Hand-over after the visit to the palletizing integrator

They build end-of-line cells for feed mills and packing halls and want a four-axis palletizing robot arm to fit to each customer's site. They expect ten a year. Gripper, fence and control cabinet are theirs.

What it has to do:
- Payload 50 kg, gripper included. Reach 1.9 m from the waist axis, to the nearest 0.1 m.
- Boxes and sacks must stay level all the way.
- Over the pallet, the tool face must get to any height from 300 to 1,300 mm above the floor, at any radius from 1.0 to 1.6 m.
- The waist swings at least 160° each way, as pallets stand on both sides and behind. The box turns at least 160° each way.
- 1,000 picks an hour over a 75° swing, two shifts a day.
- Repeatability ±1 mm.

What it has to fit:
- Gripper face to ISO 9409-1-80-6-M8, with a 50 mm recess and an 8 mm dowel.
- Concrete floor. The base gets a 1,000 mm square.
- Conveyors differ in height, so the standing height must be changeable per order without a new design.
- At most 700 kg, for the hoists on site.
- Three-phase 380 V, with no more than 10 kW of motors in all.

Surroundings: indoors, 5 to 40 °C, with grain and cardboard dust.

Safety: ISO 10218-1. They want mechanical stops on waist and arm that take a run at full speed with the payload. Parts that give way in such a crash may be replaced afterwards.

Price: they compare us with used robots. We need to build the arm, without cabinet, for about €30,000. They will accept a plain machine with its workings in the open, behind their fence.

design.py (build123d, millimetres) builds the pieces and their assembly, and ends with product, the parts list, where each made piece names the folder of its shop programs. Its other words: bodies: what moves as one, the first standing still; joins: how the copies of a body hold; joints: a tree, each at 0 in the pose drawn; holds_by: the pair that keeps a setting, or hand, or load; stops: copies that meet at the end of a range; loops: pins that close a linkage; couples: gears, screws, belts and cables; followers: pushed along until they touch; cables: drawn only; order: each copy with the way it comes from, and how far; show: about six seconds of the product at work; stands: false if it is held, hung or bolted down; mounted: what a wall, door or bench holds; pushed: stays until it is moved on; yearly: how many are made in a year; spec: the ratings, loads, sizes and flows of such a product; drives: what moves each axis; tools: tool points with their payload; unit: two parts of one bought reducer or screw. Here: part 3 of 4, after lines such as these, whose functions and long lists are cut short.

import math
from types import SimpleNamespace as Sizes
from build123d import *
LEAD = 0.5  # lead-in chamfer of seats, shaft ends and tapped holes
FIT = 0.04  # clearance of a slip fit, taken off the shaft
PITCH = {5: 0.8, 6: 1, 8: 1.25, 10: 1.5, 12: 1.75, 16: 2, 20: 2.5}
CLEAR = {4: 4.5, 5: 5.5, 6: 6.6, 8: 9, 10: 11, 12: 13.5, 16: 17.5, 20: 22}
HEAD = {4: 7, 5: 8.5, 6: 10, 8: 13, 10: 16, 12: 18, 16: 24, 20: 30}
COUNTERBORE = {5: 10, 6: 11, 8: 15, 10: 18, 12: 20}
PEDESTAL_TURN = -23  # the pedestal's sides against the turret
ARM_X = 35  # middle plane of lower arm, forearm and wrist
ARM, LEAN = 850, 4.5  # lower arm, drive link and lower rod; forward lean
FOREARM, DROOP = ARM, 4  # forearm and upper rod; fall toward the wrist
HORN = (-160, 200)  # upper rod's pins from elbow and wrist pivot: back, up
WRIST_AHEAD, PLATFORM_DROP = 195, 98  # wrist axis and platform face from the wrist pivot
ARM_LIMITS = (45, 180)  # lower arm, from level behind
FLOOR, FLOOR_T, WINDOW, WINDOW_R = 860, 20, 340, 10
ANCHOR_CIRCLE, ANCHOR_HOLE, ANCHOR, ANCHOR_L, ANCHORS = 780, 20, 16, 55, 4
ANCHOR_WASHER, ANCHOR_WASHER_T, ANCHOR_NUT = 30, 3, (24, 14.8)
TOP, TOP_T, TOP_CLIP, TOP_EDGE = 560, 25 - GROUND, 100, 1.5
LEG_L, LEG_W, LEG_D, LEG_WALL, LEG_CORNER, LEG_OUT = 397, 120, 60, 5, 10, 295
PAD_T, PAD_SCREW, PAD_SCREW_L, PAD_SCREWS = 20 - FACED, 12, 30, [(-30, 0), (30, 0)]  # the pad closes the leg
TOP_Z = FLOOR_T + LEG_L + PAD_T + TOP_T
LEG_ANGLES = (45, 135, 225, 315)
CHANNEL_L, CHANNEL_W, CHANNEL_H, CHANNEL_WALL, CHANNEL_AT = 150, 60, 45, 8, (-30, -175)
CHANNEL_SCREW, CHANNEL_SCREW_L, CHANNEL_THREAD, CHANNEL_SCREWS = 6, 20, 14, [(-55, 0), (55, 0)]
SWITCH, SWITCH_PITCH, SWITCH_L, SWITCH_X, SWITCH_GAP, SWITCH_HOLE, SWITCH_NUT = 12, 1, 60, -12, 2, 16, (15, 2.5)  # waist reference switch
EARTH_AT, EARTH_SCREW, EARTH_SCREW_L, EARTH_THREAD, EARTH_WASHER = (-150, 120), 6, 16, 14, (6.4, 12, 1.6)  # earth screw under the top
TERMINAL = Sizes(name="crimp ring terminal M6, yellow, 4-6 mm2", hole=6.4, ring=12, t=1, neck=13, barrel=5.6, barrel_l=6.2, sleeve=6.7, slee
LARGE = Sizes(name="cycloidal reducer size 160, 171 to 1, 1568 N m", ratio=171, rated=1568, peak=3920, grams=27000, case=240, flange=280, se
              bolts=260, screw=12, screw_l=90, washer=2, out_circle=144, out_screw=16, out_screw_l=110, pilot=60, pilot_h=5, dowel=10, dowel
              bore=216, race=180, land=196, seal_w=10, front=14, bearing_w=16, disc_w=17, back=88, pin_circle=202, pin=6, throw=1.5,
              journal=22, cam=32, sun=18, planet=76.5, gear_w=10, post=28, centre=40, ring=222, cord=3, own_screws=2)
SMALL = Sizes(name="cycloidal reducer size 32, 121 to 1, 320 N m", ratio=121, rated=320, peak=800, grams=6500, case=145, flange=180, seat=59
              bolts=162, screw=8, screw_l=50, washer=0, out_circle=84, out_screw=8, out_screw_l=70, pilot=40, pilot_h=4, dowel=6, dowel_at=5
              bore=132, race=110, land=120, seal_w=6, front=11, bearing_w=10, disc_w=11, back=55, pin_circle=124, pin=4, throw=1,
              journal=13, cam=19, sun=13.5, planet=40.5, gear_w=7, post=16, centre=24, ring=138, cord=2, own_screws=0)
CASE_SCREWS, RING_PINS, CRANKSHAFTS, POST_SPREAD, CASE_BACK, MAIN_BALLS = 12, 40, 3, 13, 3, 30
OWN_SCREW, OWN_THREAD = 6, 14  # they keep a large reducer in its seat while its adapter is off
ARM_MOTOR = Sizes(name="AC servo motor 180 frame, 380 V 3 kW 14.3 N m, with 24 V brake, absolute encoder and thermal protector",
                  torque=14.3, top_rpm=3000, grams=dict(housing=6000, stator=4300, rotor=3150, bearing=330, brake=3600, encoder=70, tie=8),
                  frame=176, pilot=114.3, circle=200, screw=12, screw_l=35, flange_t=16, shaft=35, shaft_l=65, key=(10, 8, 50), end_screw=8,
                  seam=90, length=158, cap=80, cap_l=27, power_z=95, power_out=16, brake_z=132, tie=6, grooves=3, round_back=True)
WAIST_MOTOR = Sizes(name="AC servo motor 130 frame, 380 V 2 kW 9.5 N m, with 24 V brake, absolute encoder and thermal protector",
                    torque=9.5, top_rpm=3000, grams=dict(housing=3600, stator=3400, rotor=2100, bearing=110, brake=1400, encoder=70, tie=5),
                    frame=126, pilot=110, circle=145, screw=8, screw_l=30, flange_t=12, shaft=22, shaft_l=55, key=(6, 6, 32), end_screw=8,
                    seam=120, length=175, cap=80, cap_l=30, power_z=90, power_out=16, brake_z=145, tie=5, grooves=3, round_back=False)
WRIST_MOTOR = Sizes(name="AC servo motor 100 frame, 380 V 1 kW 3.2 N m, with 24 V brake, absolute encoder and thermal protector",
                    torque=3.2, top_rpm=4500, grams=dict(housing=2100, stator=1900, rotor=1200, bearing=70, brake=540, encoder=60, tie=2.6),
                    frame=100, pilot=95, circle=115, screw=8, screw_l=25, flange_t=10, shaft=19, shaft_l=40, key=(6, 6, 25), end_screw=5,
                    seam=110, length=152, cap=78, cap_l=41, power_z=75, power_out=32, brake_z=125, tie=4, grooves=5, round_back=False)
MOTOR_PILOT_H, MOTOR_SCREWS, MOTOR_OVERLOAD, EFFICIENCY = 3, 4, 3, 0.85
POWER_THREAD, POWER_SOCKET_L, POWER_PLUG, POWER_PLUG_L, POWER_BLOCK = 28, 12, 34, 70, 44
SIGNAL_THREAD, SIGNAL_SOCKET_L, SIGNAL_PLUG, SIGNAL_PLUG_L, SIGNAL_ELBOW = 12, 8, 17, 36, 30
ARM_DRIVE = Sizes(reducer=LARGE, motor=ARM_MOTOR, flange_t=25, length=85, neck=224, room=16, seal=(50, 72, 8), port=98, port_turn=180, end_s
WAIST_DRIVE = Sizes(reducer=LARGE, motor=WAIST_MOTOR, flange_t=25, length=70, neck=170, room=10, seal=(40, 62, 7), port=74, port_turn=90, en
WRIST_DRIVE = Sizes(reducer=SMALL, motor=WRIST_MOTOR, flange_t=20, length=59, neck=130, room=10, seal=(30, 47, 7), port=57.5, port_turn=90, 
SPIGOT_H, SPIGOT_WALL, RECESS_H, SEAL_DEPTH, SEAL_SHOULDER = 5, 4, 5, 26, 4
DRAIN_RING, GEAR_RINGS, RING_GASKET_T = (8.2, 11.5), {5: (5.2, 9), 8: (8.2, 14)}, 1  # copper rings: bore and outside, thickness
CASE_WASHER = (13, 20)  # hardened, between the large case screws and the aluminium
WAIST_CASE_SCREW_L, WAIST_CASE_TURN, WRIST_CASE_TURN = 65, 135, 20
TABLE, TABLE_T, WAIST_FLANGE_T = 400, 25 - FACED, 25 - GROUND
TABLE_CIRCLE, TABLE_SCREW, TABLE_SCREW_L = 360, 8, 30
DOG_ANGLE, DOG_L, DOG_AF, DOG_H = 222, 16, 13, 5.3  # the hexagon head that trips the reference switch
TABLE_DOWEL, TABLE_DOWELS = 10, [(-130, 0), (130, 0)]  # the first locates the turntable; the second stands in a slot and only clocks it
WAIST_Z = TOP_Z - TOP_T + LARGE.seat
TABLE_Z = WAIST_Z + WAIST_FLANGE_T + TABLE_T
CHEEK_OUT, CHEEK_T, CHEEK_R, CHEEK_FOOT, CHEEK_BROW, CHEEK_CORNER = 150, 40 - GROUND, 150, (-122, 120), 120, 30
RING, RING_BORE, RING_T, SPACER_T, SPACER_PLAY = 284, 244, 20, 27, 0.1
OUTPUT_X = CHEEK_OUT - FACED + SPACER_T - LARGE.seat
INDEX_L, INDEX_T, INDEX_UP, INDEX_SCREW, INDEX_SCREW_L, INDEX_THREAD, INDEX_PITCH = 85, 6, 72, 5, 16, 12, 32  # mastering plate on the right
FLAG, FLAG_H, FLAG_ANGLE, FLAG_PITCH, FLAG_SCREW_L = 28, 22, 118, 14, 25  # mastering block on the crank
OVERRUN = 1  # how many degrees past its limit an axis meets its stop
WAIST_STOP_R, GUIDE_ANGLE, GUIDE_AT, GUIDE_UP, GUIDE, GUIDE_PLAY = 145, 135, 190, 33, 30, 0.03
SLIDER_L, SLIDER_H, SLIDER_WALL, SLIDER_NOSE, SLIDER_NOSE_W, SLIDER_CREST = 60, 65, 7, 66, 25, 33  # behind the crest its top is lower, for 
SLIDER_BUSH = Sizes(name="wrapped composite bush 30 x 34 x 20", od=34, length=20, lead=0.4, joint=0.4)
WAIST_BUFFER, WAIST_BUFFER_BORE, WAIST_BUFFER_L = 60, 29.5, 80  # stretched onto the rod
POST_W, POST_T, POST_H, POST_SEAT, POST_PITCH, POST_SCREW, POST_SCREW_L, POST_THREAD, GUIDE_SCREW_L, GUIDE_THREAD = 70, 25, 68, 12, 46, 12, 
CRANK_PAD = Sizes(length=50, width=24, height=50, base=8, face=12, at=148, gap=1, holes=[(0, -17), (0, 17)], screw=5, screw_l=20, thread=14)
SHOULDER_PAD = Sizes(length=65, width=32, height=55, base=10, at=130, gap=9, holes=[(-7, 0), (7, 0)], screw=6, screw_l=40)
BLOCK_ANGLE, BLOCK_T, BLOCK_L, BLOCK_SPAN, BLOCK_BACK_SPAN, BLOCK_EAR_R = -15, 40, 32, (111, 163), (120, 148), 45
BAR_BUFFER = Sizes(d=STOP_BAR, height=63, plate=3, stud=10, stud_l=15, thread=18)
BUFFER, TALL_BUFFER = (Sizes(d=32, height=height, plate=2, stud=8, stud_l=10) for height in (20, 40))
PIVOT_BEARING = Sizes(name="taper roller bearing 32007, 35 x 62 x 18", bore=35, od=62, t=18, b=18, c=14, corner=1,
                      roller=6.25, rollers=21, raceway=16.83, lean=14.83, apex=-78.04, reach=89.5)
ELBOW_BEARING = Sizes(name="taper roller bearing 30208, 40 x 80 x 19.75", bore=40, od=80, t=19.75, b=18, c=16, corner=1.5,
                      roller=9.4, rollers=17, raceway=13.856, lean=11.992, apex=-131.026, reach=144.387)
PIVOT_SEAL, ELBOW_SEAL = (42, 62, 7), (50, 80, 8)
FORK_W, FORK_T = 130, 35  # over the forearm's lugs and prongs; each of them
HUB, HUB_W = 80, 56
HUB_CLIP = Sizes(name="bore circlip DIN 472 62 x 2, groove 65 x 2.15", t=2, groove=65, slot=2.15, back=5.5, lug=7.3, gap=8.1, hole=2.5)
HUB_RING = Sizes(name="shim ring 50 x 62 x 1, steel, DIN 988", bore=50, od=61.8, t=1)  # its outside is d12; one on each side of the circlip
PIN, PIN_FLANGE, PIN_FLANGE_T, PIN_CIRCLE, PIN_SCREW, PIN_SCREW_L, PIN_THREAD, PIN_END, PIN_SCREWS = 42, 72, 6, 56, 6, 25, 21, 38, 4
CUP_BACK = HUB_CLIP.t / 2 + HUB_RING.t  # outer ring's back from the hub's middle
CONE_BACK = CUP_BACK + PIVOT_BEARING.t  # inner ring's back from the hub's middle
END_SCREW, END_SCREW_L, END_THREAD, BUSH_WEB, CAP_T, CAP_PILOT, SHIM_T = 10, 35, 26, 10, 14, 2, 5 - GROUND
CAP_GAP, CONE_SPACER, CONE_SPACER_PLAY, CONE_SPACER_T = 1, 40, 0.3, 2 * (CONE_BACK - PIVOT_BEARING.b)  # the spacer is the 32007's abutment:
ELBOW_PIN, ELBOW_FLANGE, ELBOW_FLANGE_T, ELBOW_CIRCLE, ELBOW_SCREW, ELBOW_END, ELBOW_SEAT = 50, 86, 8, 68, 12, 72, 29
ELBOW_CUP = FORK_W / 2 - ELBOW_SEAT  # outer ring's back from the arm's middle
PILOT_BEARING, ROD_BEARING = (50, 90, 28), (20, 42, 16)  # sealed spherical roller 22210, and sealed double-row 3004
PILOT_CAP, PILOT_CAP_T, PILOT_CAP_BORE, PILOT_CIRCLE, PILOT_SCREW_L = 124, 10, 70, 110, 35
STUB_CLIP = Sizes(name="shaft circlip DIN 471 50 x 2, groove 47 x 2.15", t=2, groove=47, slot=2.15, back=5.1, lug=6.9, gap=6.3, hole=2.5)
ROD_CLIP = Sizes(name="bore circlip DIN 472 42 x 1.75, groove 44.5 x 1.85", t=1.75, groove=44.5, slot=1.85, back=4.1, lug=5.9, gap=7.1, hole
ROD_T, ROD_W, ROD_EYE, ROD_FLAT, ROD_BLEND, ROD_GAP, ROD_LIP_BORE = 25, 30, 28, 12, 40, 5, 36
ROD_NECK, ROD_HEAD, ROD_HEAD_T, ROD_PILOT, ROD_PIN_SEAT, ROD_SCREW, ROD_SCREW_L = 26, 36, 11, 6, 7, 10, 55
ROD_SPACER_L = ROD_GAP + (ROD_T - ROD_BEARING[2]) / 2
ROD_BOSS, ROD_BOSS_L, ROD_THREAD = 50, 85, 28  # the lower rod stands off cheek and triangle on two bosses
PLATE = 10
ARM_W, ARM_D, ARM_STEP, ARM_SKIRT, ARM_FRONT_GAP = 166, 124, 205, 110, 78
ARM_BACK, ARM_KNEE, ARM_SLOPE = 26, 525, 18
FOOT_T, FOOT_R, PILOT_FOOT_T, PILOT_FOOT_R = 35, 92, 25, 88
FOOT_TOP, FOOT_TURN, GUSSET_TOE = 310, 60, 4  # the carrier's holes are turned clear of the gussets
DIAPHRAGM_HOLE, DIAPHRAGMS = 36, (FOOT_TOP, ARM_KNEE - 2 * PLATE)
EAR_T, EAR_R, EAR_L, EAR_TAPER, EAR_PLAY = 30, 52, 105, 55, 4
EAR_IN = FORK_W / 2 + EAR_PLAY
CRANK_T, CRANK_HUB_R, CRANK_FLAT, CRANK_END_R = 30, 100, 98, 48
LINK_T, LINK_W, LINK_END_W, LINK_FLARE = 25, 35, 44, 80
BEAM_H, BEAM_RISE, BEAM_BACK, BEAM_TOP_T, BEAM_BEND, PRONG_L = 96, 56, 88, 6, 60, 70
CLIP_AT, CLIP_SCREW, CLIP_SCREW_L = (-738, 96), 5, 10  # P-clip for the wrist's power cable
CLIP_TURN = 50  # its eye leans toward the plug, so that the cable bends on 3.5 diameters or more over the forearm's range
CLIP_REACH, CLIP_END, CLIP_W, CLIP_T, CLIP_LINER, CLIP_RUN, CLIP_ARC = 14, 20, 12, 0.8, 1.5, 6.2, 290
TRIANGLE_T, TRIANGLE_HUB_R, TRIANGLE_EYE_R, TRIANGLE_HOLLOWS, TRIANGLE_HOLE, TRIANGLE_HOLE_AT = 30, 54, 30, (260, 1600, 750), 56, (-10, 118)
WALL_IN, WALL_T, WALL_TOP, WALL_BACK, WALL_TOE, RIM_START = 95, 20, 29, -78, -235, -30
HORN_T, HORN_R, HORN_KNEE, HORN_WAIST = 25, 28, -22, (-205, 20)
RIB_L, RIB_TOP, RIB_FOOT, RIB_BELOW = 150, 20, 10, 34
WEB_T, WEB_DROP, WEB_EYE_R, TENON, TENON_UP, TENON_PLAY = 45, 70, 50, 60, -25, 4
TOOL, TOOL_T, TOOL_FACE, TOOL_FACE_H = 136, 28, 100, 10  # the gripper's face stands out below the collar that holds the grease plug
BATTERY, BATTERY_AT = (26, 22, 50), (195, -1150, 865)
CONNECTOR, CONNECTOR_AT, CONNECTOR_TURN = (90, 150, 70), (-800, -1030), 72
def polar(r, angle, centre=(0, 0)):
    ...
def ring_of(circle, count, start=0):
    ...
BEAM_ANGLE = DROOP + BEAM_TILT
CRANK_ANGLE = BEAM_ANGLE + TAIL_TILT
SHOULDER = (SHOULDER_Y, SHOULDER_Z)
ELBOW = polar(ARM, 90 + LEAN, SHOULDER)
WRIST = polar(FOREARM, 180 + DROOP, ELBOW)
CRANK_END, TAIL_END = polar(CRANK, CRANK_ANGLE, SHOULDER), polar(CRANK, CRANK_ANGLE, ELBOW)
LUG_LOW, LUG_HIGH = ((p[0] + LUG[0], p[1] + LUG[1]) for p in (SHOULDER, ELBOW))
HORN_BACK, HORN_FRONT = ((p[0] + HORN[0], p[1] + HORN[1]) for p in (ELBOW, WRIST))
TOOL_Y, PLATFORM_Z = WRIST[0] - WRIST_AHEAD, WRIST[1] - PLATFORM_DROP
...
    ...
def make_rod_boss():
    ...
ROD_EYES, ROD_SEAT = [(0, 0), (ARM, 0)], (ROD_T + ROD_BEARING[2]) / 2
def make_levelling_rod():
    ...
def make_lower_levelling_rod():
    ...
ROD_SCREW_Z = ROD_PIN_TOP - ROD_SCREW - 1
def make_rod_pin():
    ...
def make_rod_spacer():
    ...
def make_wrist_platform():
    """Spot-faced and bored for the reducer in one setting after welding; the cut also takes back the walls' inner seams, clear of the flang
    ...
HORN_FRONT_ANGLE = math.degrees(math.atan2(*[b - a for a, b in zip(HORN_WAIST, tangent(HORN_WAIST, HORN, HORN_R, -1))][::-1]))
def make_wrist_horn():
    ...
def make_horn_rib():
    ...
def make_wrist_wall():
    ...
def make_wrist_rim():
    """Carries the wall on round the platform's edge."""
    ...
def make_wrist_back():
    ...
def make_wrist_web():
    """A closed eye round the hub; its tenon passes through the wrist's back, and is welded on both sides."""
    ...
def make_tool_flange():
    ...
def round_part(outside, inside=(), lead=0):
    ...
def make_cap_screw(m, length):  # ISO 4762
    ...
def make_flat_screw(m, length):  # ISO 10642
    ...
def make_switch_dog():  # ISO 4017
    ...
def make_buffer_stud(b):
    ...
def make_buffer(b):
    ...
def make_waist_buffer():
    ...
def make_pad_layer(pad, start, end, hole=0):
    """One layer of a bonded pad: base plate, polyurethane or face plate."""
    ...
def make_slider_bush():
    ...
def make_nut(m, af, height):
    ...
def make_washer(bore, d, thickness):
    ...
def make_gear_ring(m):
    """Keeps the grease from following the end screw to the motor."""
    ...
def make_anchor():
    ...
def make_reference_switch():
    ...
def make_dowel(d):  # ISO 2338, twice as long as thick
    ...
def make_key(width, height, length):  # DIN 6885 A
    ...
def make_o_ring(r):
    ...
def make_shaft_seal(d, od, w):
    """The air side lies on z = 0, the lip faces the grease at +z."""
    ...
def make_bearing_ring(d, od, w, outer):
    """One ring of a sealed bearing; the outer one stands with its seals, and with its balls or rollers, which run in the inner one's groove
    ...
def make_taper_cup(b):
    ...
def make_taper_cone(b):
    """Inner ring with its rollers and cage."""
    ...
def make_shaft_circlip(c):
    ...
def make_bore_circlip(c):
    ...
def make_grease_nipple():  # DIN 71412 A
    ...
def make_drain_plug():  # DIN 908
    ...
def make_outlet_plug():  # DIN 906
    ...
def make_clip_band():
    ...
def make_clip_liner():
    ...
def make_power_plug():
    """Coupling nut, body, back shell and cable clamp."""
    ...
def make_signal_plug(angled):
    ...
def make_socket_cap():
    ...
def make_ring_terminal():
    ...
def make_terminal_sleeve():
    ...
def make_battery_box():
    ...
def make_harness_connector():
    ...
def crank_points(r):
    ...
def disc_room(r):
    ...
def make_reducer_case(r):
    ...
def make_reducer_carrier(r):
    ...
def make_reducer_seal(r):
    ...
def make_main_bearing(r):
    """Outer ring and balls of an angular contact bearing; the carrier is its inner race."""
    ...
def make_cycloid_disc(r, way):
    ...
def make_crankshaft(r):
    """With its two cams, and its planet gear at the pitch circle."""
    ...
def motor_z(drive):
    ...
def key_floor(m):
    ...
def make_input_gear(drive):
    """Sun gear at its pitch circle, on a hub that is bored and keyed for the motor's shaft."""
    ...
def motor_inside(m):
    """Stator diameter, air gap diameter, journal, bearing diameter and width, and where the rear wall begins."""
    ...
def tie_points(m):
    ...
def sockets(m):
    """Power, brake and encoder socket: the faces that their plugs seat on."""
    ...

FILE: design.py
def make_motor_housing(m):
    stator, gap, journal, bearing, bearing_w, wall = motor_inside(m)
    half, corner = m.frame / 2, m.circle / 2 - HEAD[m.screw] / 2 - 1.5
    with BuildPart() as housing:
        with BuildSketch():
            Rectangle(m.frame, m.frame)
            Circle(m.circle / 2 + m.screw, mode=Mode.INTERSECT)
        extrude(amount=m.flange_t)
        Cylinder((m.pilot - FIT) / 2, MOTOR_PILOT_H, align=DOWN)
        with BuildSketch() as body:
            Rectangle(m.frame, m.frame)
            Rectangle(2 * corner, 2 * corner, 45, mode=Mode.INTERSECT)
            fillet(body.vertices(), m.frame / 16)
        extrude(amount=m.seam if m.round_back else m.length)
        with on_top(m.seam):
            Cylinder(min(half, corner) - 1, m.length - m.seam, align=UP)
        with on_top(m.length):
            Cylinder(m.cap / 2, m.cap_l, align=UP)
        fillet(housing.edges().group_by(Axis.Z)[-1], 5)
        with BuildSketch(Plane.XY.offset(m.flange_t + 4)):  # cooling grooves
            with PolarLocations(half, 4), GridLocations(0, m.frame / (m.grooves + 6), 1, m.grooves):
                Rectangle(4, m.frame / 22)
        extrude(amount=m.length, mode=Mode.SUBTRACT)
        if m.round_back:
            with BuildSketch(Plane.XY.offset(m.seam + 20)):
                with PolarLocations(half, 48):
                    Rectangle(8, 4)
            extrude(amount=m.length, mode=Mode.SUBTRACT)
        revolve(section([(2 * m.frame, m.seam - 1, m.seam)], [(m.frame - 6, m.seam - 1, m.seam)], 0), Axis.Z, mode=Mode.SUBTRACT)  # seam of the brake's cover
        with on_top(m.length + m.cap_l, *ring_of(m.cap - 6, 4, 45)):  # the encoder cap's screws, each in its flute
            plain(2 * m.tie, m.cap_l - 2 * m.tie)
        with on_top(m.length + 2 * m.tie, *ring_of(m.cap - 6, 4, 45)):
            Cylinder(0.65 * m.tie, 0.6 * m.tie, align=UP)
        with on_top(m.seam + 4, *tie_points(m)):
            Cylinder(HEAD[m.tie] / 2 + 4, m.length, align=UP, mode=Mode.SUBTRACT)
            plain(m.tie, 4 * m.tie)
        power, brake, encoder = sockets(m)
        with Locations(power):
            Box(POWER_BLOCK, POWER_BLOCK, m.power_out + 6, align=DOWN)
            Cylinder(POWER_THREAD / 2, POWER_SOCKET_L, align=UP)
        with Locations(brake, encoder):
            Box(SIGNAL_PLUG, SIGNAL_PLUG, 8, align=DOWN)
            Cylinder(SIGNAL_THREAD / 2, SIGNAL_SOCKET_L, align=UP)
        with on_top(m.flange_t, *motor_holes(m)):
            plain(CLEAR[m.screw], m.flange_t)
        revolve(section([(journal + 2, -MOTOR_PILOT_H, 2), (bearing, 2, 2 + bearing_w), (stator, 2 + bearing_w, wall), (bearing, wall, wall + bearing_w),
                         (stator - 10, wall + bearing_w, m.length - 4), (journal + 2, m.length - 4, m.length), (m.cap - 22, m.length, m.length + m.cap_l - 4)], lead=0),
                Axis.Z, mode=Mode.SUBTRACT)
    return housing.part


def make_motor_stator(m):
    stator, gap, _, _, bearing_w, wall = motor_inside(m)
    start, end = bearing_w + 4, wall - 2
    return round_part([(stator - 14, start, start + 10), (stator, start + 10, end - 10), (stator - 14, end - 10, end)], [(gap + 1, start, end)], 1)


def key_z(m):
    return m.key[2] / 2 + 3 - m.shaft_l


def make_motor_rotor(m):
    _, gap, journal, _, bearing_w, wall = motor_inside(m)
    with BuildPart() as rotor:
        revolve(section([(m.shaft, -m.shaft_l, -MOTOR_PILOT_H), (journal, -MOTOR_PILOT_H, 2 + bearing_w), (journal + 6, 2 + bearing_w, bearing_w + 14),
                         (gap, bearing_w + 14, wall - 12), (journal + 6, wall - 12, wall), (journal, wall, m.length - 6), (10, m.length - 6, m.length + 14)]), Axis.Z)
        with on_bottom(-m.shaft_l):
            plain(m.end_screw, 2.5 * m.end_screw + 3)
        with BuildSketch(Plane((key_floor(m), 0, key_z(m)), (0, 0, 1), (1, 0, 0))):
            SlotOverall(m.key[2], m.key[0])
        extrude(amount=m.key[1], mode=Mode.SUBTRACT)
    return rotor.part


def make_motor_bearing(m):
    _, _, journal, bearing, bearing_w, _ = motor_inside(m)
    return round_part([(bearing, 0, bearing_w)], [(journal + 0.06, 0, bearing_w)], LEAD)


def make_motor_brake(m):
    """Spring-applied: pressure plate, friction disc and magnet body."""
    stator, _, journal, _, bearing_w, wall = motor_inside(m)
    start, d = wall + bearing_w, stator - 14
    return round_part([(d, start, start + 5), (d - 16, start + 5, start + 10), (d, start + 10, m.length - 8)], [(journal + 1, start, m.length - 8)], LEAD)


def make_motor_encoder(m):
    return round_part([(m.cap - 30, m.length, m.length + 12), (m.cap - 26, m.length + 12, m.length + 14), (m.cap - 40, m.length + 14, m.length + 19)],
                      [(10.4, m.length, m.length + 19)])


# ================================================================ places
def side(x, at, angle=0, way=1):
    """A side view at x about the point at (y, z), turned forward by angle; way -1 has its z toward the left."""
    return Location(Plane((x, *at), (0, *polar(1, angle)), (way, 0, 0)))


def hung(z, angle):
    return Location(Plane((0, 0, z), (*polar(1, angle), 0), (0, 0, -1)))


def lift(z, *points):
    return [Pos(x, y, z) for x, y in points]


FLIP = Rot(180, 0, 0)
LYING = Location(Plane((0, 0, 0), (0, 0, 1), (0, 1, 0)))  # in a side view: a plate that faces up, its x to the right
PEDESTAL = Rot(0, 0, PEDESTAL_TURN)
LEGS = [PEDESTAL * Rot(0, 0, a - 90) * Pos(0, LEG_OUT) for a in LEG_ANGLES]
CHANNEL = PEDESTAL * Pos(*CHANNEL_AT, TOP_Z)
EARTH = PEDESTAL * Pos(*EARTH_AT, TOP_Z - TOP_T) * Rot(0, 180, 0) * Pos(0, 0, EARTH_WASHER[2])  # the terminal, between two washers
SWITCH_TOP = WAIST_Z - DOG_H - SWITCH_GAP
PLATFORM_AT = Pos(ARM_X, TOOL_Y, PLATFORM_Z)
INDEX = side(CHEEK_IN - RING_T, SHOULDER) * INDEX_SEAT
CRANK_AT, ARM_AT = side(-OUTPUT_X, SHOULDER, CRANK_ANGLE), side(ARM_X, SHOULDER, LEAN)
FOOT_AT, BLOCK = side(FOOT_IN, SHOULDER, LEAN), side(CHEEK_IN - RING_T - BLOCK_T, SHOULDER, BLOCK_ANGLE)
SLIDER = PEDESTAL * Rot(0, 0, GUIDE_ANGLE) * Pos(GUIDE_AT, 0, TOP_Z + GUIDE_UP) * Rot(90, 0, 0)
GUIDE_ENDS = [SLIDER * Rot(0, 180, 0), SLIDER]  # their z runs outward along the rod
STOP_PINS = [Pos(*WAIST_STOP, WAIST_Z) * FLIP, CRANK_AT * Pos(*CRANK_STOP) * FLIP]
CRANK_PAD_SEATS, SHOULDER_PAD_SEAT = [side(-CHEEK_IN, SHOULDER) * at for at in RING_SEATS], BLOCK * BLOCK_SEAT
BAR = side(-CHEEK_IN, LUG_LOW, ARM_LIMITS[0] - OVERRUN)
LOW_SEAT, HIGH_SEAT = (ARM_AT * at for at in BACK_SEATS)
CLIP = side(ARM_X + FORK_W / 2 + PLATE, ELBOW, BEAM_ANGLE) * Pos(*CLIP_AT) * Rot(0, 0, CLIP_TURN - BEAM_ANGLE) * Pos(-CLIP_REACH, 0)
CONNECTOR_PLACE = Pos(*CONNECTOR_AT) * Rot(0, 0, CONNECTOR_TURN)
RIB = side(ARM_X - WALL_IN - HORN_T, WRIST) * Pos(*polar(-RIB_BELOW - RIB_L, HORN_FRONT_ANGLE, tangent(HORN_WAIST, HORN, HORN_R, -1))) * Rot(0, 0, HORN_FRONT_ANGLE) * Rot(-90, 0, 0) * Pos(0, 0, -PLATE)
# Each drive: its sizes, the place of its case, and the place of its carrier
WAIST_AXIS = Sizes(drive=WAIST_DRIVE, case=hung(WAIST_Z, PEDESTAL_TURN + WAIST_CASE_TURN), out=hung(WAIST_Z, 0))
SHOULDER_AXIS = Sizes(drive=ARM_DRIVE, case=side(OUTPUT_X, SHOULDER, -90), out=side(OUTPUT_X, SHOULDER, LEAN + FOOT_TURN))
CRANK_AXIS = Sizes(drive=ARM_DRIVE, case=side(-OUTPUT_X, SHOULDER, -90, -1), out=side(-OUTPUT_X, SHOULDER, CRANK_ANGLE, -1))
WRIST_AXIS = Sizes(drive=WRIST_DRIVE, case=PLATFORM_AT * Pos(0, 0, WRIST_OUT) * Rot(0, 0, WRIST_CASE_TURN), out=PLATFORM_AT * Pos(0, 0, WRIST_OUT))
AXES = [WAIST_AXIS, SHOULDER_AXIS, CRANK_AXIS, WRIST_AXIS]
LARGE_AXES, ARM_AXES = AXES[:3], AXES[1:3]
TOOL_AT = WRIST_AXIS.out * Pos(0, 0, -TOOL_T)
OUTLET_PORTS = [at * out.port for at, out in zip((Pos(0, 0, WAIST_Z), FOOT_AT, CRANK_AT, TOOL_AT), OUTLETS)]
for axis in AXES:
    axis.adapter = axis.case * Pos(0, 0, axis.drive.reducer.length)
    axis.motor = axis.case * Pos(0, 0, motor_z(axis.drive))
    axis.plugs = [axis.motor * socket for socket in sockets(axis.drive.motor)]
# Pivots with taper bearings: on the crank, in the tail, at the wrist, and the triangle's
PIVOTS = [side(ARM_X, CRANK_END, CRANK_ANGLE), side(ARM_X, TAIL_END, BEAM_ANGLE), side(ARM_X, WRIST, BEAM_ANGLE), side(TRIANGLE_X, ELBOW, LEAN, -1)]
FORKS, CAPPED = PIVOTS[1:3], PIVOTS[::3]
ELBOW_AT = side(ARM_X, ELBOW, LEAN)

# The rods, open side to the left, and the faces that their four pins stand on
ROD_BOSSES = [side(-CHEEK_OUT, at, 0, -1) for at in (LUG_LOW, LUG_HIGH)]
RODS = [side(-CHEEK_OUT - ROD_BOSS_L - ROD_GAP, LUG_LOW, 90 + LEAN, -1), side(ARM_X - WALL_IN - HORN_T - ROD_GAP, HORN_BACK, 180 + DROOP, -1)]
ROD_PINS = [*[boss * Pos(0, 0, ROD_BOSS_L) for boss in ROD_BOSSES], side(TRIANGLE_T - CHEEK_OUT, HORN_BACK), side(ARM_X - WALL_IN - HORN_T, HORN_FRONT, 0, -1)]
EYES = [rod * eye for rod in RODS for eye in lift(0, *ROD_EYES)]


def placed(piece, places):
    return [place * piece for place in places]


def pairs(places, z):
    return [place * turn * Pos(0, 0, z) for place in places for turn in (FLIP, Rot(0, 0, 0))]


def anchor_places(z):
    return [PEDESTAL * p for p in lift(z, *ring_of(ANCHOR_CIRCLE, ANCHORS))]


def pin_screw_places():
    """In the flanges of crank pin, fork pins and elbow shaft, and in the wrist cover."""
    flanges = [(pivot, -face - PIN_FLANGE_T, PIN_HOLES) for pivot, face in zip(PIVOTS, (CRANK_PIN_FACE, FORK_FACE, FORK_FACE))]
    flanges.append((ELBOW_AT, ELBOW_FACE - ELBOW_FLANGE_T, ELBOW_HOLES))
    return [at * p * FLIP for at, z, holes in flanges for p in lift(z, *holes)] + [PIVOTS[2] * p for p in lift(FORK_W / 2 + PLATE, *PIN_HOLES)]


def main_bearing_places(axes):
    return [a.case * Pos(0, 0, z) for a in axes for z in (a.drive.reducer.front, disc_room(a.drive.reducer)[1])]


def disc_places(axes, way):
    return [a.out * Pos(0, 0, disc_room(a.drive.reducer)[0] + 0.5 + (a.drive.reducer.disc_w + 1) * (way < 0)) for a in axes]


def crankshaft_places(axes):
    return [a.out * p for a in axes for p in lift(0, *crank_points(a.drive.reducer))]


def motor_bearing_places(axes):
    return [a.motor * Pos(0, 0, z) for a in axes for z in (2, motor_inside(a.drive.motor)[5])]


def tie_places(axes):
    return [a.motor * p for a in axes for p in lift(a.drive.motor.seam + 4, *tie_points(a.drive.motor))]


def key_places(axes):
    return [a.motor * Location(Plane((key_floor(a.drive.motor), 0, key_z(a.drive.motor)), (0, 0, 1), (1, 0, 0))) for a in axes]


def gear_ring_places(axes):
    return [a.case * Pos(0, 0, a.drive.reducer.back + 1) * FLIP for a in axes]


def end_screw_places(axes):
    return [p * Pos(0, 0, RING_GASKET_T) for p in gear_ring_places(axes)]


def input_seal_places(axes):
    return [a.motor * Pos(0, 0, a.drive.seal[2] - SEAL_DEPTH) * FLIP for a in axes]


def output_screw_places(axes):
    return [a.out * p for a in axes for p in lift(a.drive.reducer.back, *output_holes(a.drive.reducer))]


def case_washer_places(axes):
    return [a.adapter * p for a in axes for p in lift(a.drive.flange_t, *ring_of(a.drive.reducer.bolts, CASE_SCREWS))]


def case_screw_places(axes):
    return [p * Pos(0, 0, a.drive.reducer.washer) for a in axes for p in case_washer_places([a])]


def motor_screw_places(axes):
    return [a.motor * p for a in axes for p in lift(a.drive.motor.flange_t, *motor_holes(a.drive.motor))]


def dowel_places(axes):
    """They stand out no further than the pilot."""
    return [a.out * Pos(a.drive.reducer.dowel_at, 0, -a.drive.reducer.pilot_h) for a in axes]


def own_screw_places(axes):
    return [a.adapter * p for a in axes for p in lift(-OWN_SCREW - LEAD, *own_holes(a.drive.reducer))]


def o_ring_places(axes):
    return [a.adapter * Pos(0, 0, -0.39 * a.drive.reducer.cord) for a in axes]


if __name__ == "__main__":
    waist, wrist = [WAIST_AXIS], [WRIST_AXIS]
    fork_left, fork_right = ARM_X - FORK_W / 2, ARM_X + FORK_W / 2
    pad_face = CRANK_PAD.height - CRANK_PAD.face
    assembly = Compound(children=[
        PEDESTAL * make_floor_plate(),  # Floor plate-1
        *placed(make_anchor(), anchor_places(0)),  # Anchor
        *placed(make_washer(ANCHOR + 1, ANCHOR_WASHER, ANCHOR_WASHER_T), anchor_places(FLOOR_T)),  # Anchor washer
        *placed(make_nut(ANCHOR, *ANCHOR_NUT), anchor_places(FLOOR_T + ANCHOR_WASHER_T)),  # Anchor nut
        *placed(make_leg(), [leg * Pos(0, 0, FLOOR_T) for leg in LEGS]),  # Leg
        *placed(make_leg_pad(), [leg * Pos(0, 0, FLOOR_T + LEG_L) for leg in LEGS]),  # Leg pad
        PEDESTAL * Pos(0, 0, TOP_Z - TOP_T) * make_pedestal_top(),  # Pedestal top-1
        *placed(make_cap_screw(PAD_SCREW, PAD_SCREW_L), [PEDESTAL * p for p in lift(TOP_Z - PAD_SCREW, *TOP_SCREWS)]),  # Pedestal screw
        CHANNEL * make_switch_channel(),  # Switch channel-1
        *placed(make_cap_screw(CHANNEL_SCREW, CHANNEL_SCREW_L), [CHANNEL * p for p in lift(CHANNEL_WALL, *CHANNEL_SCREWS)]),  # Channel screw
        PEDESTAL * Pos(*SWITCH_AT, SWITCH_TOP) * make_reference_switch(),  # Reference switch-1
        CHANNEL * Pos(SWITCH_X, 0, CHANNEL_WALL) * make_nut(SWITCH, *SWITCH_NUT),  # Switch nut-1
        *placed(make_washer(*EARTH_WASHER), [EARTH * Pos(0, 0, z) for z in (-EARTH_WASHER[2], TERMINAL.t)]),  # Earth washer
        EARTH * make_ring_terminal(),  # Earth terminal-1
        EARTH * make_terminal_sleeve(),  # Earth terminal sleeve-1
        EARTH * Pos(0, 0, TERMINAL.t + EARTH_WASHER[2]) * make_cap_screw(EARTH_SCREW, EARTH_SCREW_L),  # Earth screw-1
        SLIDER * make_stop_rod(),  # Stop rod-1
        SLIDER * make_stop_slider(),  # Stop slider-1
        *placed(make_slider_bush(), [end * Pos(0, 0, SLIDER_L / 2 - SLIDER_BUSH.length) * Rot(0, 0, 135) for end in GUIDE_ENDS]),  # Slider bush
        *placed(make_waist_buffer(), [end * Pos(0, 0, POST_FACE - WAIST_BUFFER_L) for end in GUIDE_ENDS]),  # Waist buffer
        *placed(make_stop_post(), [end * Pos(0, 0, POST_FACE) for end in GUIDE_ENDS]),  # Stop post
        *placed(make_cap_screw(POST_SCREW, GUIDE_SCREW_L), [end * Pos(0, 0, POST_FACE + POST_T) for end in GUIDE_ENDS]),  # Stop rod screw
        *placed(make_cap_screw(POST_SCREW, POST_SCREW_L), [PEDESTAL * p * FLIP for p in lift(TOP_Z - TOP_T, *TOP_POST_HOLES)]),  # Post screw
        *placed(make_stop_pin(), STOP_PINS),  # Stop pin
        *placed(make_pad_layer(CRANK_PAD, 0, CRANK_PAD.base, CLEAR[CRANK_PAD.screw]), CRANK_PAD_SEATS),  # Crank pad base
        *placed(make_pad_layer(CRANK_PAD, CRANK_PAD.base, pad_face, COUNTERBORE[CRANK_PAD.screw]), CRANK_PAD_SEATS),  # Crank pad
        *placed(make_pad_layer(CRANK_PAD, pad_face, CRANK_PAD.height, COUNTERBORE[CRANK_PAD.screw]), CRANK_PAD_SEATS),  # Crank pad face
        *placed(make_cap_screw(CRANK_PAD.screw, CRANK_PAD.screw_l), [at * p for at in CRANK_PAD_SEATS for p in lift(CRANK_PAD.base, *CRANK_PAD.holes)]),  # Crank pad screw
        SHOULDER_PAD_SEAT * make_pad_layer(SHOULDER_PAD, 0, SHOULDER_PAD.base, SHOULDER_PAD.screw),  # Shoulder pad base-1
        SHOULDER_PAD_SEAT * make_pad_layer(SHOULDER_PAD, SHOULDER_PAD.base, SHOULDER_PAD.height),  # Shoulder pad-1
        *placed(make_cap_screw(SHOULDER_PAD.screw, SHOULDER_PAD.screw_l), [BLOCK * BLOCK_BACK * p for p in lift(0, *SHOULDER_PAD.holes)]),  # Shoulder pad screw
        BAR * BAR_SEAT * make_buffer_stud(BAR_BUFFER),  # Bar buffer stud-1
        BAR * BAR_SEAT * make_buffer(BAR_BUFFER),  # Bar buffer-1
        HIGH_SEAT * make_buffer_stud(BUFFER),  # Buffer stud-1
        HIGH_SEAT * make_buffer(BUFFER),  # Buffer-1
        LOW_SEAT * make_buffer_stud(TALL_BUFFER),  # Tall buffer stud-1
        LOW_SEAT * make_buffer(TALL_BUFFER),  # Tall buffer-1
        CONNECTOR_PLACE * make_harness_connector(),  # Harness connector-1
        Pos(*BATTERY_AT) * make_battery_box(),  # Encoder battery-1

        Pos(0, 0, WAIST_Z) * make_waist_flange(),  # Waist flange-1
        Pos(*DOG, WAIST_Z) * FLIP * make_switch_dog(),  # Switch dog-1
        Pos(0, 0, TABLE_Z - TABLE_T) * make_turntable(),  # Turntable-1
        *placed(make_cap_screw(TABLE_SCREW, TABLE_SCREW_L), lift(TABLE_Z - TABLE_SCREW, *TABLE_HOLES)),  # Turntable screw
        side(CHEEK_IN, SHOULDER) * make_right_cheek(),  # Right cheek-1
        side(-CHEEK_OUT, SHOULDER) * make_left_cheek(),  # Left cheek-1
        side(CHEEK_IN - RING_T, SHOULDER) * make_right_cheek_ring(),  # Right cheek ring-1
        side(-CHEEK_IN, SHOULDER) * make_left_cheek_ring(),  # Left cheek ring-1
        BLOCK * make_stop_block(),  # Stop block-1
        BAR * make_stop_bar(),  # Stop bar-1
        INDEX * make_index_plate(),  # Index plate-1
        *placed(make_flat_screw(INDEX_SCREW, INDEX_SCREW_L), [INDEX * p for p in lift(INDEX_T, *INDEX_HOLES)]),  # Index screw
        *placed(make_spacer_ring(), [a.case * Pos(0, 0, LARGE.seat - SPACER_T) for a in ARM_AXES]),  # Spacer ring

        *placed(make_reducer_case(LARGE), [a.case for a in LARGE_AXES]),  # Large reducer case
        *placed(make_reducer_carrier(LARGE), [a.out for a in LARGE_AXES]),  # Large reducer carrier
        *placed(make_main_bearing(LARGE), main_bearing_places(LARGE_AXES)),  # Large reducer bearing
        *placed(make_reducer_seal(LARGE), [a.case * Pos(0, 0, CASE_BACK + LEAD) for a in LARGE_AXES]),  # Large reducer seal
        *placed(make_cycloid_disc(LARGE, 1), disc_places(LARGE_AXES, 1)),  # Large reducer front disc
        *placed(make_cycloid_disc(LARGE, -1), disc_places(LARGE_AXES, -1)),  # Large reducer rear disc
        *placed(make_crankshaft(LARGE), crankshaft_places(LARGE_AXES)),  # Large reducer crankshaft
        *placed(make_dowel(LARGE.dowel), dowel_places(LARGE_AXES) + lift(TABLE_Z - TABLE_T - TABLE_DOWEL, *TABLE_DOWELS)),  # Large dowel
        *placed(make_cap_screw(LARGE.out_screw, LARGE.out_screw_l), output_screw_places(LARGE_AXES)),  # Large output screw
        *placed(make_washer(*CASE_WASHER, LARGE.washer), case_washer_places(LARGE_AXES)),  # Case washer
        *placed(make_o_ring(LARGE), o_ring_places(LARGE_AXES)),  # Large O-ring
        WRIST_AXIS.case * make_reducer_case(SMALL),  # Small reducer case-1
        WRIST_AXIS.out * make_reducer_carrier(SMALL),  # Small reducer carrier-1
        *placed(make_main_bearing(SMALL), main_bearing_places(wrist)),  # Small reducer bearing
        WRIST_AXIS.case * Pos(0, 0, CASE_BACK + LEAD) * make_reducer_seal(SMALL),  # Small reducer seal-1
        *placed(make_cycloid_disc(SMALL, 1), disc_places(wrist, 1)),  # Small reducer front disc
        *placed(make_cycloid_disc(SMALL, -1), disc_places(wrist, -1)),  # Small reducer rear disc
        *placed(make_crankshaft(SMALL), crankshaft_places(wrist)),  # Small reducer crankshaft
        *placed(make_dowel(SMALL.dowel), dowel_places(wrist)),  # Small dowel
        *placed(make_cap_screw(SMALL.out_screw, SMALL.out_screw_l), output_screw_places(wrist)),  # Small output screw
        *placed(make_o_ring(SMALL), o_ring_places(wrist)),  # Small O-ring

        WAIST_AXIS.adapter * make_waist_adapter(),  # Waist adapter-1
        *placed(make_shaft_seal(*WAIST_DRIVE.seal), input_seal_places(waist)),  # Waist input seal
        *placed(make_cap_screw(OWN_SCREW, WAIST_DRIVE.own_screw_l), own_screw_places(waist)),  # Waist seat screw
        *placed(make_cap_screw(LARGE.screw, WAIST_CASE_SCREW_L), case_screw_places(waist)),  # Waist case screw
        WAIST_AXIS.case * make_input_gear(WAIST_DRIVE),  # Waist input gear-1
        *placed(make_key(*WAIST_MOTOR.key), key_places(waist)),  # Waist key
        *placed(make_gear_ring(WAIST_MOTOR), gear_ring_places(waist)),  # Waist gear ring
        *placed(make_cap_screw(WAIST_MOTOR.end_screw, WAIST_DRIVE.end_screw_l), end_screw_places(waist)),  # Waist gear screw
        WAIST_AXIS.motor * make_motor_housing(WAIST_MOTOR),  # Waist motor housing-1
        WAIST_AXIS.motor * make_motor_stator(WAIST_MOTOR),  # Waist motor stator-1
        WAIST_AXIS.motor * make_motor_rotor(WAIST_MOTOR),  # Waist motor rotor-1
        *placed(make_motor_bearing(WAIST_MOTOR), motor_bearing_places(waist)),  # Waist motor bearing
        WAIST_AXIS.motor * make_motor_brake(WAIST_MOTOR),  # Waist motor brake-1
        WAIST_AXIS.motor * make_motor_encoder(WAIST_MOTOR),  # Waist motor encoder-1
        *placed(make_cap_screw(WAIST_MOTOR.tie, 4 * WAIST_MOTOR.tie), tie_places(waist)),  # Waist motor tie
        *placed(make_cap_screw(WAIST_MOTOR.screw, WAIST_MOTOR.screw_l), motor_screw_places(waist)),  # Waist flange screw

        *placed(make_arm_adapter(), [a.adapter for a in ARM_AXES]),  # Arm adapter
        *placed(make_shaft_seal(*ARM_DRIVE.seal), input_seal_places(ARM_AXES)),  # Arm input seal
        *placed(make_cap_screw(OWN_SCREW, ARM_DRIVE.own_screw_l), own_screw_places(ARM_AXES)),  # Arm seat screw
        *placed(make_cap_screw(LARGE.screw, LARGE.screw_l), case_screw_places(ARM_AXES)),  # Arm case screw
        *placed(make_input_gear(ARM_DRIVE), [a.case for a in ARM_AXES]),  # Arm input gear
        *placed(make_key(*ARM_MOTOR.key), key_places(ARM_AXES)),  # Arm key
        *placed(make_gear_ring(ARM_MOTOR), gear_ring_places(ARM_AXES)),  # Arm gear ring
        *placed(make_cap_screw(ARM_MOTOR.end_screw, ARM_DRIVE.end_screw_l), end_screw_places(ARM_AXES)),  # Arm gear screw
        *placed(make_motor_housing(ARM_MOTOR), [a.motor for a in ARM_AXES]),  # Arm motor housing
        *placed(make_motor_stator(ARM_MOTOR), [a.motor for a in ARM_AXES]),  # Arm motor stator
        *placed(make_motor_rotor(ARM_MOTOR), [a.motor for a in ARM_AXES]),  # Arm motor rotor
        *placed(make_motor_bearing(ARM_MOTOR), motor_bearing_places(ARM_AXES)),  # Arm motor bearing
        *placed(make_motor_brake(ARM_MOTOR), [a.motor for a in ARM_AXES]),  # Arm motor brake
        *placed(make_motor_encoder(ARM_MOTOR), [a.motor for a in ARM_AXES]),  # Arm motor encoder
        *placed(make_cap_screw(ARM_MOTOR.tie, 4 * ARM_MOTOR.tie), tie_places(ARM_AXES)),  # Arm motor tie
        *placed(make_cap_screw(ARM_MOTOR.screw, ARM_MOTOR.screw_l), motor_screw_places(ARM_AXES)),  # Arm flange screw

        WRIST_AXIS.adapter * make_wrist_adapter(),  # Wrist adapter-1
        *placed(make_shaft_seal(*WRIST_DRIVE.seal), input_seal_places(wrist)),  # Wrist input seal
        *placed(make_cap_screw(SMALL.screw, SMALL.screw_l), case_screw_places(wrist)),  # Wrist case screw
        WRIST_AXIS.case * make_input_gear(WRIST_DRIVE),  # Wrist input gear-1
        *placed(make_key(*WRIST_MOTOR.key), key_places(wrist)),  # Wrist key
        *placed(make_gear_ring(WRIST_MOTOR), gear_ring_places(wrist)),  # Wrist gear ring
        *placed(make_cap_screw(WRIST_MOTOR.end_screw, WRIST_DRIVE.end_screw_l), end_screw_places(wrist)),  # Wrist gear screw
        WRIST_AXIS.motor * make_motor_housing(WRIST_MOTOR),  # Wrist motor housing-1
        WRIST_AXIS.motor * make_motor_stator(WRIST_MOTOR),  # Wrist motor stator-1
        WRIST_AXIS.motor * make_motor_rotor(WRIST_MOTOR),  # Wrist motor rotor-1
        *placed(make_motor_bearing(WRIST_MOTOR), motor_bearing_places(wrist)),  # Wrist motor bearing
        WRIST_AXIS.motor * make_motor_brake(WRIST_MOTOR),  # Wrist motor brake-1
        WRIST_AXIS.motor * make_motor_encoder(WRIST_MOTOR),  # Wrist motor encoder-1
        *placed(make_cap_screw(WRIST_MOTOR.tie, 4 * WRIST_MOTOR.tie), tie_places(wrist)),  # Wrist motor tie
        *placed(make_cap_screw(WRIST_MOTOR.screw, WRIST_MOTOR.screw_l), motor_screw_places(wrist)),  # Wrist flange screw

        *placed(make_grease_nipple(), [a.motor * Pos(*ports(a.drive)[0]) for a in AXES]),  # Grease nipple
        *placed(make_washer(*DRAIN_RING, RING_GASKET_T), [a.motor * Pos(*ports(a.drive)[1]) for a in AXES]),  # Drain ring
        *placed(make_drain_plug(), [a.motor * Pos(*ports(a.drive)[1], RING_GASKET_T) for a in AXES]),  # Drain plug
        *placed(make_outlet_plug(), OUTLET_PORTS),  # Outlet plug
        *placed(make_power_plug(), [a.plugs[0] for a in AXES]),  # Power plug
        *placed(make_signal_plug(False), [a.plugs[1] for a in LARGE_AXES]),  # Brake plug
        *placed(make_signal_plug(False), [a.plugs[2] for a in LARGE_AXES]),  # Encoder plug
        WRIST_AXIS.plugs[1] * make_socket_cap(),  # Socket cap-1
        WRIST_AXIS.plugs[2] * Rot(0, 0, 180) * make_signal_plug(True),  # Angled encoder plug-1

        side(ARM_LEFT, SHOULDER, LEAN) * make_pilot_foot(),  # Pilot foot-1
        FOOT_AT * make_drive_foot(),  # Drive foot-1
        *placed(make_arm_side(), [side(x, SHOULDER, LEAN) for x in (ARM_LEFT, ARM_RIGHT - PLATE)]),  # Arm side
        side(0, SHOULDER, LEAN) * Pos(PLATE - ARM_D / 2, 0) * ACROSS * make_arm_front(),  # Arm front-1
        ARM_AT * make_arm_back(),  # Arm back-1
        *placed(make_arm_diaphragm(), [ARM_AT * Pos(ARM_BACK - PLATE - BOX_D / 2, y) * LYING for y in DIAPHRAGMS]),  # Arm diaphragm
        side(ARM_X - EAR_IN - EAR_T, ELBOW, LEAN) * make_left_ear(),  # Left ear-1
        side(ARM_X + EAR_IN, ELBOW, LEAN) * make_right_ear(),  # Right ear-1
        side(ARM_LEFT, SHOULDER) * make_bearing_ring(*PILOT_BEARING, True),  # Pilot bearing outer ring-1
        side(ARM_LEFT, SHOULDER) * make_bearing_ring(*PILOT_BEARING, False),  # Pilot bearing inner ring-1
        side(ARM_LEFT + PILOT_FOOT_T, SHOULDER, LEAN) * make_pilot_cap(),  # Pilot cap-1
        *placed(make_flat_screw(PIN_SCREW, PILOT_SCREW_L), [side(ARM_LEFT, SHOULDER, LEAN) * p * FLIP for p in lift(0, *PILOT_HOLES)]),  # Pilot cap screw
        side(CRANK_FACE + STUB_GROOVE, SHOULDER) * make_shaft_circlip(STUB_CLIP),  # Stub circlip-1

        CRANK_AT * make_crank(),  # Crank-1
        CRANK_AT * Pos(0, 0, CRANK_T) * make_crank_boss(),  # Crank boss-1
        side(CRANK_FACE, SHOULDER) * make_crank_stub(),  # Crank stub-1
        CRANK_AT * FLAG_SEAT * make_index_block(),  # Index block-1
        *placed(make_cap_screw(INDEX_SCREW, FLAG_SCREW_L), [CRANK_AT * FLAG_SEAT * p for p in lift(FLAG_H - INDEX_SCREW, *FLAG_HOLES)]),  # Index block screw
        PIVOTS[0] * make_crank_pin(),  # Crank pin-1
        side(ARM_X - LINK_T / 2, CRANK_END, LEAN) * make_drive_link(),  # Drive link-1

        *placed(make_pivot_hub(), PIVOTS[:2] + PIVOTS[3:]),  # Pivot hub
        PIVOTS[2] * make_wrist_hub(),  # Wrist hub-1
        *placed(make_bore_circlip(HUB_CLIP), [p * Pos(0, 0, -HUB_CLIP.t / 2) for p in PIVOTS]),  # Hub circlip
        *placed(make_washer(HUB_RING.bore, HUB_RING.od, HUB_RING.t), pairs(PIVOTS, HUB_CLIP.t / 2)),  # Hub shim ring
        *placed(make_taper_cup(PIVOT_BEARING), pairs(PIVOTS, CUP_BACK)),  # Pivot bearing outer ring
        *placed(make_taper_cone(PIVOT_BEARING), pairs(PIVOTS, CUP_BACK)),  # Pivot bearing inner ring
        *placed(make_pivot_spacer(), [p * Pos(0, 0, -CONE_SPACER_T / 2) for p in CAPPED]),  # Pivot spacer
        *placed(make_fork_shim(), [p * Pos(0, 0, PIN_END) for p in FORKS]),  # Fork shim
        *placed(make_shaft_seal(*PIVOT_SEAL), [p * FLIP for p in pairs(PIVOTS, HUB_W / 2)]),  # Pivot seal
        *placed(make_fork_pin(), FORKS),  # Fork pin
        *placed(make_fork_bush(), FORKS),  # Fork bush
        *placed(make_cap_screw(END_SCREW, END_SCREW_L), [p * Pos(0, 0, PIN_END + SHIM_T + BUSH_WEB) for p in FORKS]),  # Fork bush screw
        *placed(make_end_cap(), [p * Pos(0, 0, CONE_BACK) for p in CAPPED]),  # End cap
        *placed(make_flat_screw(END_SCREW, END_SCREW_L), [p * Pos(0, 0, CONE_BACK + CAP_T) for p in CAPPED]),  # End cap screw
        *placed(make_flat_screw(PIN_SCREW, PIN_SCREW_L), pin_screw_places()),  # Pin screw

        PIVOTS[2] * Pos(0, 0, FORK_FACE) * make_wrist_cover(),  # Wrist cover-1

        ELBOW_AT * make_elbow_shaft(),  # Elbow shaft-1
        *placed(make_taper_cup(ELBOW_BEARING), pairs([ELBOW_AT], ELBOW_CUP)),  # Elbow bearing outer ring
        *placed(make_taper_cone(ELBOW_BEARING), pairs([ELBOW_AT], ELBOW_CUP)),  # Elbow bearing inner ring
        ELBOW_AT * Pos(0, 0, ELBOW_END) * make_elbow_spacer(),  # Elbow spacer-1
        *placed(make_shaft_seal(*ELBOW_SEAL), [p * FLIP for p in pairs([ELBOW_AT], FORK_W / 2)]),  # Elbow seal
        ELBOW_AT * make_elbow_bush(),  # Elbow bush-1
        ELBOW_AT * Pos(0, 0, ELBOW_END + SHIM_T + BUSH_WEB) * make_cap_screw(ELBOW_SCREW, END_SCREW_L),  # Elbow bush screw-1

        *placed(make_forearm_side(), [side(x, ELBOW, BEAM_ANGLE) for x in (fork_left - PLATE, fork_right)]),  # Forearm side
        side(ARM_X, ELBOW, BEAM_ANGLE) * Pos(BEAM_FRONT, BEAM_RISE) * Rot(-90, 0, 0) * make_forearm_bottom(),  # Forearm bottom-1
        side(fork_left, ELBOW, BEAM_ANGLE) * make_forearm_top(),  # Forearm top-1
        *placed(make_forearm_prong(), [side(ARM_X + way * ELBOW_TUBE_L / 2, WRIST, BEAM_ANGLE, way) for way in (-1, 1)]),  # Forearm prong
        side(fork_left, ELBOW, BEAM_ANGLE) * make_left_lug(),  # Left lug-1
        side(fork_right - FORK_T, ELBOW, BEAM_ANGLE) * make_right_lug(),  # Right lug-1
        ELBOW_AT * make_elbow_tube(),  # Elbow tube-1
        CLIP * make_clip_band(),  # Cable clip-1
        CLIP * make_clip_liner(),  # Cable clip liner-1
        CLIP * Pos(CLIP_REACH, 0, CLIP_LEGS) * make_cap_screw(CLIP_SCREW, CLIP_SCREW_L),  # Cable clip screw-1

        side(-CHEEK_OUT, ELBOW) * make_triangle(),  # Triangle-1
        *placed(make_rod_boss(), ROD_BOSSES),  # Rod boss
        RODS[0] * make_lower_levelling_rod(),  # Lower levelling rod-1
        RODS[1] * make_levelling_rod(),  # Levelling rod-1
        *placed(make_bearing_ring(*ROD_BEARING, True), [eye * Pos(0, 0, ROD_T - ROD_SEAT) for eye in EYES]),  # Rod bearing outer ring
        *placed(make_bearing_ring(*ROD_BEARING, False), [eye * Pos(0, 0, ROD_T - ROD_SEAT) for eye in EYES]),  # Rod bearing inner ring
        *placed(make_bore_circlip(ROD_CLIP), [eye * Pos(0, 0, ROD_SEAT) for eye in EYES]),  # Rod circlip
        *placed(make_rod_spacer(), [p * Pos(0, 0, ROD_SPACER_L / 2) for p in ROD_PINS]),  # Rod spacer
        *placed(make_rod_pin(), ROD_PINS),  # Rod pin
        *placed(make_cap_screw(ROD_SCREW, ROD_SCREW_L), [p * Pos(0, 0, ROD_SCREW_Z) for p in ROD_PINS]),  # Rod screw

        PLATFORM_AT * make_wrist_platform(),  # Wrist platform-1
        side(ARM_X - WALL_IN - HORN_T, WRIST) * make_wrist_horn(),  # Wrist horn-1
        RIB * make_horn_rib(),  # Horn rib-1
        side(ARM_X + WALL_IN, WRIST) * make_wrist_wall(),  # Wrist wall-1
        PLATFORM_AT * make_wrist_rim(),  # Wrist rim-1
        side(ARM_X, WRIST) * Pos(WALL_BACK, -PLATFORM_DROP) * ACROSS * make_wrist_back(),  # Wrist back-1
        side(ARM_X - WEB_T / 2, WRIST) * make_wrist_web(),  # Wrist web-1
        TOOL_AT * make_tool_flange(),  # Tool flange-1
    ])


# ================================================================ product
def each(name, count=1, first=1):
    return [f"{name}-{k}" for k in range(first, first + count)]


def nth(name, k, count=1):
    """The k-th set (from 0) of count copies."""
    return each(name, count, k * count + 1)


def made(name, material, finish):
    return {name: {"folder": name.lower().replace(" ", "_"), "material": material, "finish": finish}}


def unit(name, material, finish, grams, *threads):
    return {"bought": name, "material": material, "finish": finish, "grams": round(grams, 1), **({"threads": list(threads)} if threads else {})}


def thread(male, d, pitch, start, end):
    return {"male": male, "d": d, "pitch": pitch, "from": list(start), "to": list(end)}


def cap_screw(m, length, finish="zinc steel"):
    return {"bought": f"ISO4762 M{m}x{length}", "finish": finish}


def seal_unit(d, od, w, grams):
    return unit(f"rotary shaft seal {d} x {od} x {w}, type A, nbr", "rubber", "black rubber", grams)


def buffer_pieces(name, b, grams, stud_grams):
    sold = f"polyurethane buffer {b.d} x {b.height}, 95 Shore A, with stud M{b.stud} x {b.stud_l}"
    return {name: unit(sold, "TPU", POLYURETHANE, grams),
            f"{name} stud": unit(sold, "zinc steel", "zinc steel", stud_grams, thread(True, b.stud, PITCH[b.stud], (0, 0, 0), (0, 0, -b.stud_l)))}


def pad_unit(pad, material, finish, grams, *threads):
    return unit(f"polyurethane buffer block {pad.length} x {pad.width} x {pad.height}, 65 Shore D, bonded to steel", material, finish, grams, *threads)


def reducer_pieces(size, r):
    shares = {"case": 0.37, "carrier": 0.34, "bearing": 0.028, "front disc": 0.083, "rear disc": 0.083, "crankshaft": 0.021}
    return {**{f"{size} reducer {part}": unit(r.name, "bearing steel 100Cr6", "ground steel", share * r.grams) for part, share in shares.items()},
            f"{size} reducer seal": unit(r.name, "rubber", "black rubber", 0.005 * r.grams),
            f"{size} dowel": {"bought": f"ISO2338 {r.dowel}x{2 * r.dowel}"}, f"{size} output screw": cap_screw(r.out_screw, r.out_screw_l, BLACKENED),
            f"{size} O-ring": {"bought": f"ORING {r.ring}x{r.cord}", "material": "rubber NBR"}}


def drive_pieces(name, drive, case_screw_l, gear_grams, seal_grams, case_screw_finish="zinc steel"):
    r, m = drive.reducer, drive.motor
    shells = [thread(True, d, 1, s.position, (s * Pos(0, 0, length)).position)
              for s, d, length in zip(sockets(m), (POWER_THREAD, SIGNAL_THREAD, SIGNAL_THREAD), (POWER_SOCKET_L, SIGNAL_SOCKET_L, SIGNAL_SOCKET_L))]
    shaft_hole = thread(False, m.end_screw, PITCH[m.end_screw], (0, 0, -m.shaft_l), (0, 0, 2.5 * m.end_screw + 3 - m.shaft_l))
    return {**made(f"{name} adapter", ALUMINIUM, "bright aluminium"),
            f"{name} input seal": seal_unit(*drive.seal, seal_grams), f"{name} case screw": cap_screw(r.screw, case_screw_l, case_screw_finish),
            f"{name} input gear": unit(r.name, "case-hardening steel 16MnCr5", "ground steel", gear_grams),
            f"{name} key": unit("parallel key DIN6885 A {} x {} x {}, steel C45".format(*m.key), "steel C45", "bright steel", math.prod(m.key) * 0.0075),
            f"{name} gear ring": unit(f"flat sealing ring DIN 7603 {m.end_screw} x {GEAR_RINGS[m.end_screw][1]} x 1, copper, for M{m.end_screw}", "copper", "copper", m.end_screw ** 2 / 70),
            f"{name} gear screw": cap_screw(m.end_screw, drive.end_screw_l, BLACKENED), f"{name} flange screw": cap_screw(m.screw, m.screw_l),
            f"{name} motor housing": unit(m.name, "aluminium A380", "#17181b paint", m.grams["housing"], *shells),
            f"{name} motor stator": unit(m.name, "electrical steel M270-35A and copper", "copper", m.grams["stator"]),
            f"{name} motor rotor": unit(m.name, "steel C45 and magnets", "ground steel", m.grams["rotor"], shaft_hole),
            f"{name} motor bearing": unit(m.name, "bearing steel 100Cr6", "ground steel", m.grams["bearing"]),
            f"{name} motor brake": unit(m.name, "steel", BLACKENED, m.grams["brake"]),
            f"{name} motor encoder": unit(m.name, "circuit board and optics", "green plastic", m.grams["encoder"]),
            f"{name} motor tie": unit(m.name, "steel", "zinc steel", m.grams["tie"])}


RED, BARE, BRIGHT, BLACKENED, POLYURETHANE = "#8f2820 paint", "#77787a steel", "bright steel", "blackened steel", "#5c2820 plastic"
S235, S355, C45, ALLOY, ALUMINIUM = "mild steel S235", "structural steel S355", "steel C45", "alloy steel 42CrMo4", "aluminium 6061-T6"
# Open cut edges are broken before painting: on long plates by EDGE_BREAK in their programs, on small ones in the tumbler, and the rest by hand; all are drawn sharp
MADE = {(S235, BARE): ["Floor plate", "Leg", "Leg pad", "Pedestal top"], (ALLOY, BRIGHT): ["Stop rod", "Stop pin"],
        (ALUMINIUM, "bright aluminium"): ["Switch channel", "Index plate", "Index block"],
        (S355, RED): ["Waist flange", "Turntable", "Right cheek", "Left cheek", "Right cheek ring", "Left cheek ring", "Spacer ring", "Stop block", "Stop bar",
                      "Pilot foot", "Drive foot", "Arm side", "Arm front", "Arm back", "Arm diaphragm", "Left ear", "Right ear",
                      "Crank", "Crank boss", "Drive link", "Pivot hub", "Triangle", "Rod boss", "Levelling rod", "Lower levelling rod"],
        # With no balancer, forearm and wrist body are aluminium under their paint
        (ALUMINIUM, RED): ["Forearm side", "Forearm bottom", "Forearm top", "Forearm prong", "Left lug", "Right lug", "Elbow tube", "Wrist cover",
                           "Wrist platform", "Wrist horn", "Horn rib", "Wrist wall", "Wrist rim", "Wrist back", "Wrist web", "Wrist hub"],
        (ALLOY, BLACKENED): ["Crank stub", "Crank pin", "Fork pin", "Elbow shaft", "Fork bush", "Elbow bush", "End cap"],
        (C45, BRIGHT): ["Pilot cap", "Pivot spacer", "Fork shim", "Elbow spacer", "Rod pin", "Rod spacer", "Tool flange", "Stop post", "Stop slider"]}
P_CLIP = "P-clip 13 mm, band 12 wide, rubber-lined steel, M5"
PILOT_BEARING_NAME = "sealed spherical roller bearing 22210-2RS, 50 x 90 x 28, static rating 108 kN"
ROD_BEARING_NAME = "sealed double-row angular contact ball bearing 3004, 20 x 42 x 16"
SIGNAL_PLUG_THREAD = thread(False, SIGNAL_THREAD, 1, (0, 0, 0), (0, 0, SIGNAL_SOCKET_L))
PIECES = {
    **{name: entry for kind, names in MADE.items() for piece in names for name, entry in made(piece, *kind).items()},
    **reducer_pieces("Large", LARGE), **reducer_pieces("Small", SMALL),
    **drive_pieces("Waist", WAIST_DRIVE, WAIST_CASE_SCREW_L, 470, 27), **drive_pieces("Arm", ARM_DRIVE, LARGE.screw_l, 660, 37),
    **drive_pieces("Wrist", WRIST_DRIVE, SMALL.screw_l, 180, 16, BLACKENED),
    **buffer_pieces("Buffer", BUFFER, 17.5, 16.5), **buffer_pieces("Tall buffer", TALL_BUFFER, 37, 16.5), **buffer_pieces("Bar buffer", BAR_BUFFER, 141, 55),
    "Waist buffer": unit(f"polyurethane hollow buffer {WAIST_BUFFER} x {WAIST_BUFFER_BORE} x {WAIST_BUFFER_L}, 95 Shore A", "TPU", POLYURETHANE, 205),
    "Slider bush": unit(SLIDER_BUSH.name, "mild steel strip with sintered bronze and PTFE lining", "tin-plated steel", 30),
    "Stop rod screw": cap_screw(POST_SCREW, GUIDE_SCREW_L), "Post screw": cap_screw(POST_SCREW, POST_SCREW_L),
    "Crank pad": pad_unit(CRANK_PAD, "TPU", POLYURETHANE, 37), "Crank pad base": pad_unit(CRANK_PAD, "steel", BLACKENED, 72),
    "Crank pad face": pad_unit(CRANK_PAD, "steel C45", BLACKENED, 98), "Crank pad screw": cap_screw(CRANK_PAD.screw, CRANK_PAD.screw_l),
    "Shoulder pad": pad_unit(SHOULDER_PAD, "TPU", POLYURETHANE, 112), "Shoulder pad screw": cap_screw(SHOULDER_PAD.screw, SHOULDER_PAD.screw_l),
    "Shoulder pad base": pad_unit(SHOULDER_PAD, "steel", BLACKENED, 159,
                                  *[thread(False, SHOULDER_PAD.screw, PITCH[SHOULDER_PAD.screw], (*at, 0), (*at, SHOULDER_PAD.base)) for at in SHOULDER_PAD.holes]),
    "Waist seat screw": cap_screw(OWN_SCREW, WAIST_DRIVE.own_screw_l), "Arm seat screw": cap_screw(OWN_SCREW, ARM_DRIVE.own_screw_l),
    "Anchor": unit("bonded anchor stud M16, the part above the floor", "steel", "zinc steel", 85, thread(True, ANCHOR, PITCH[ANCHOR], (0, 0, 0), (0, 0, ANCHOR_L))),
    "Anchor washer": {"bought": "ISO7089 M16"}, "Anchor nut": {"bought": "ISO4032 M16"},
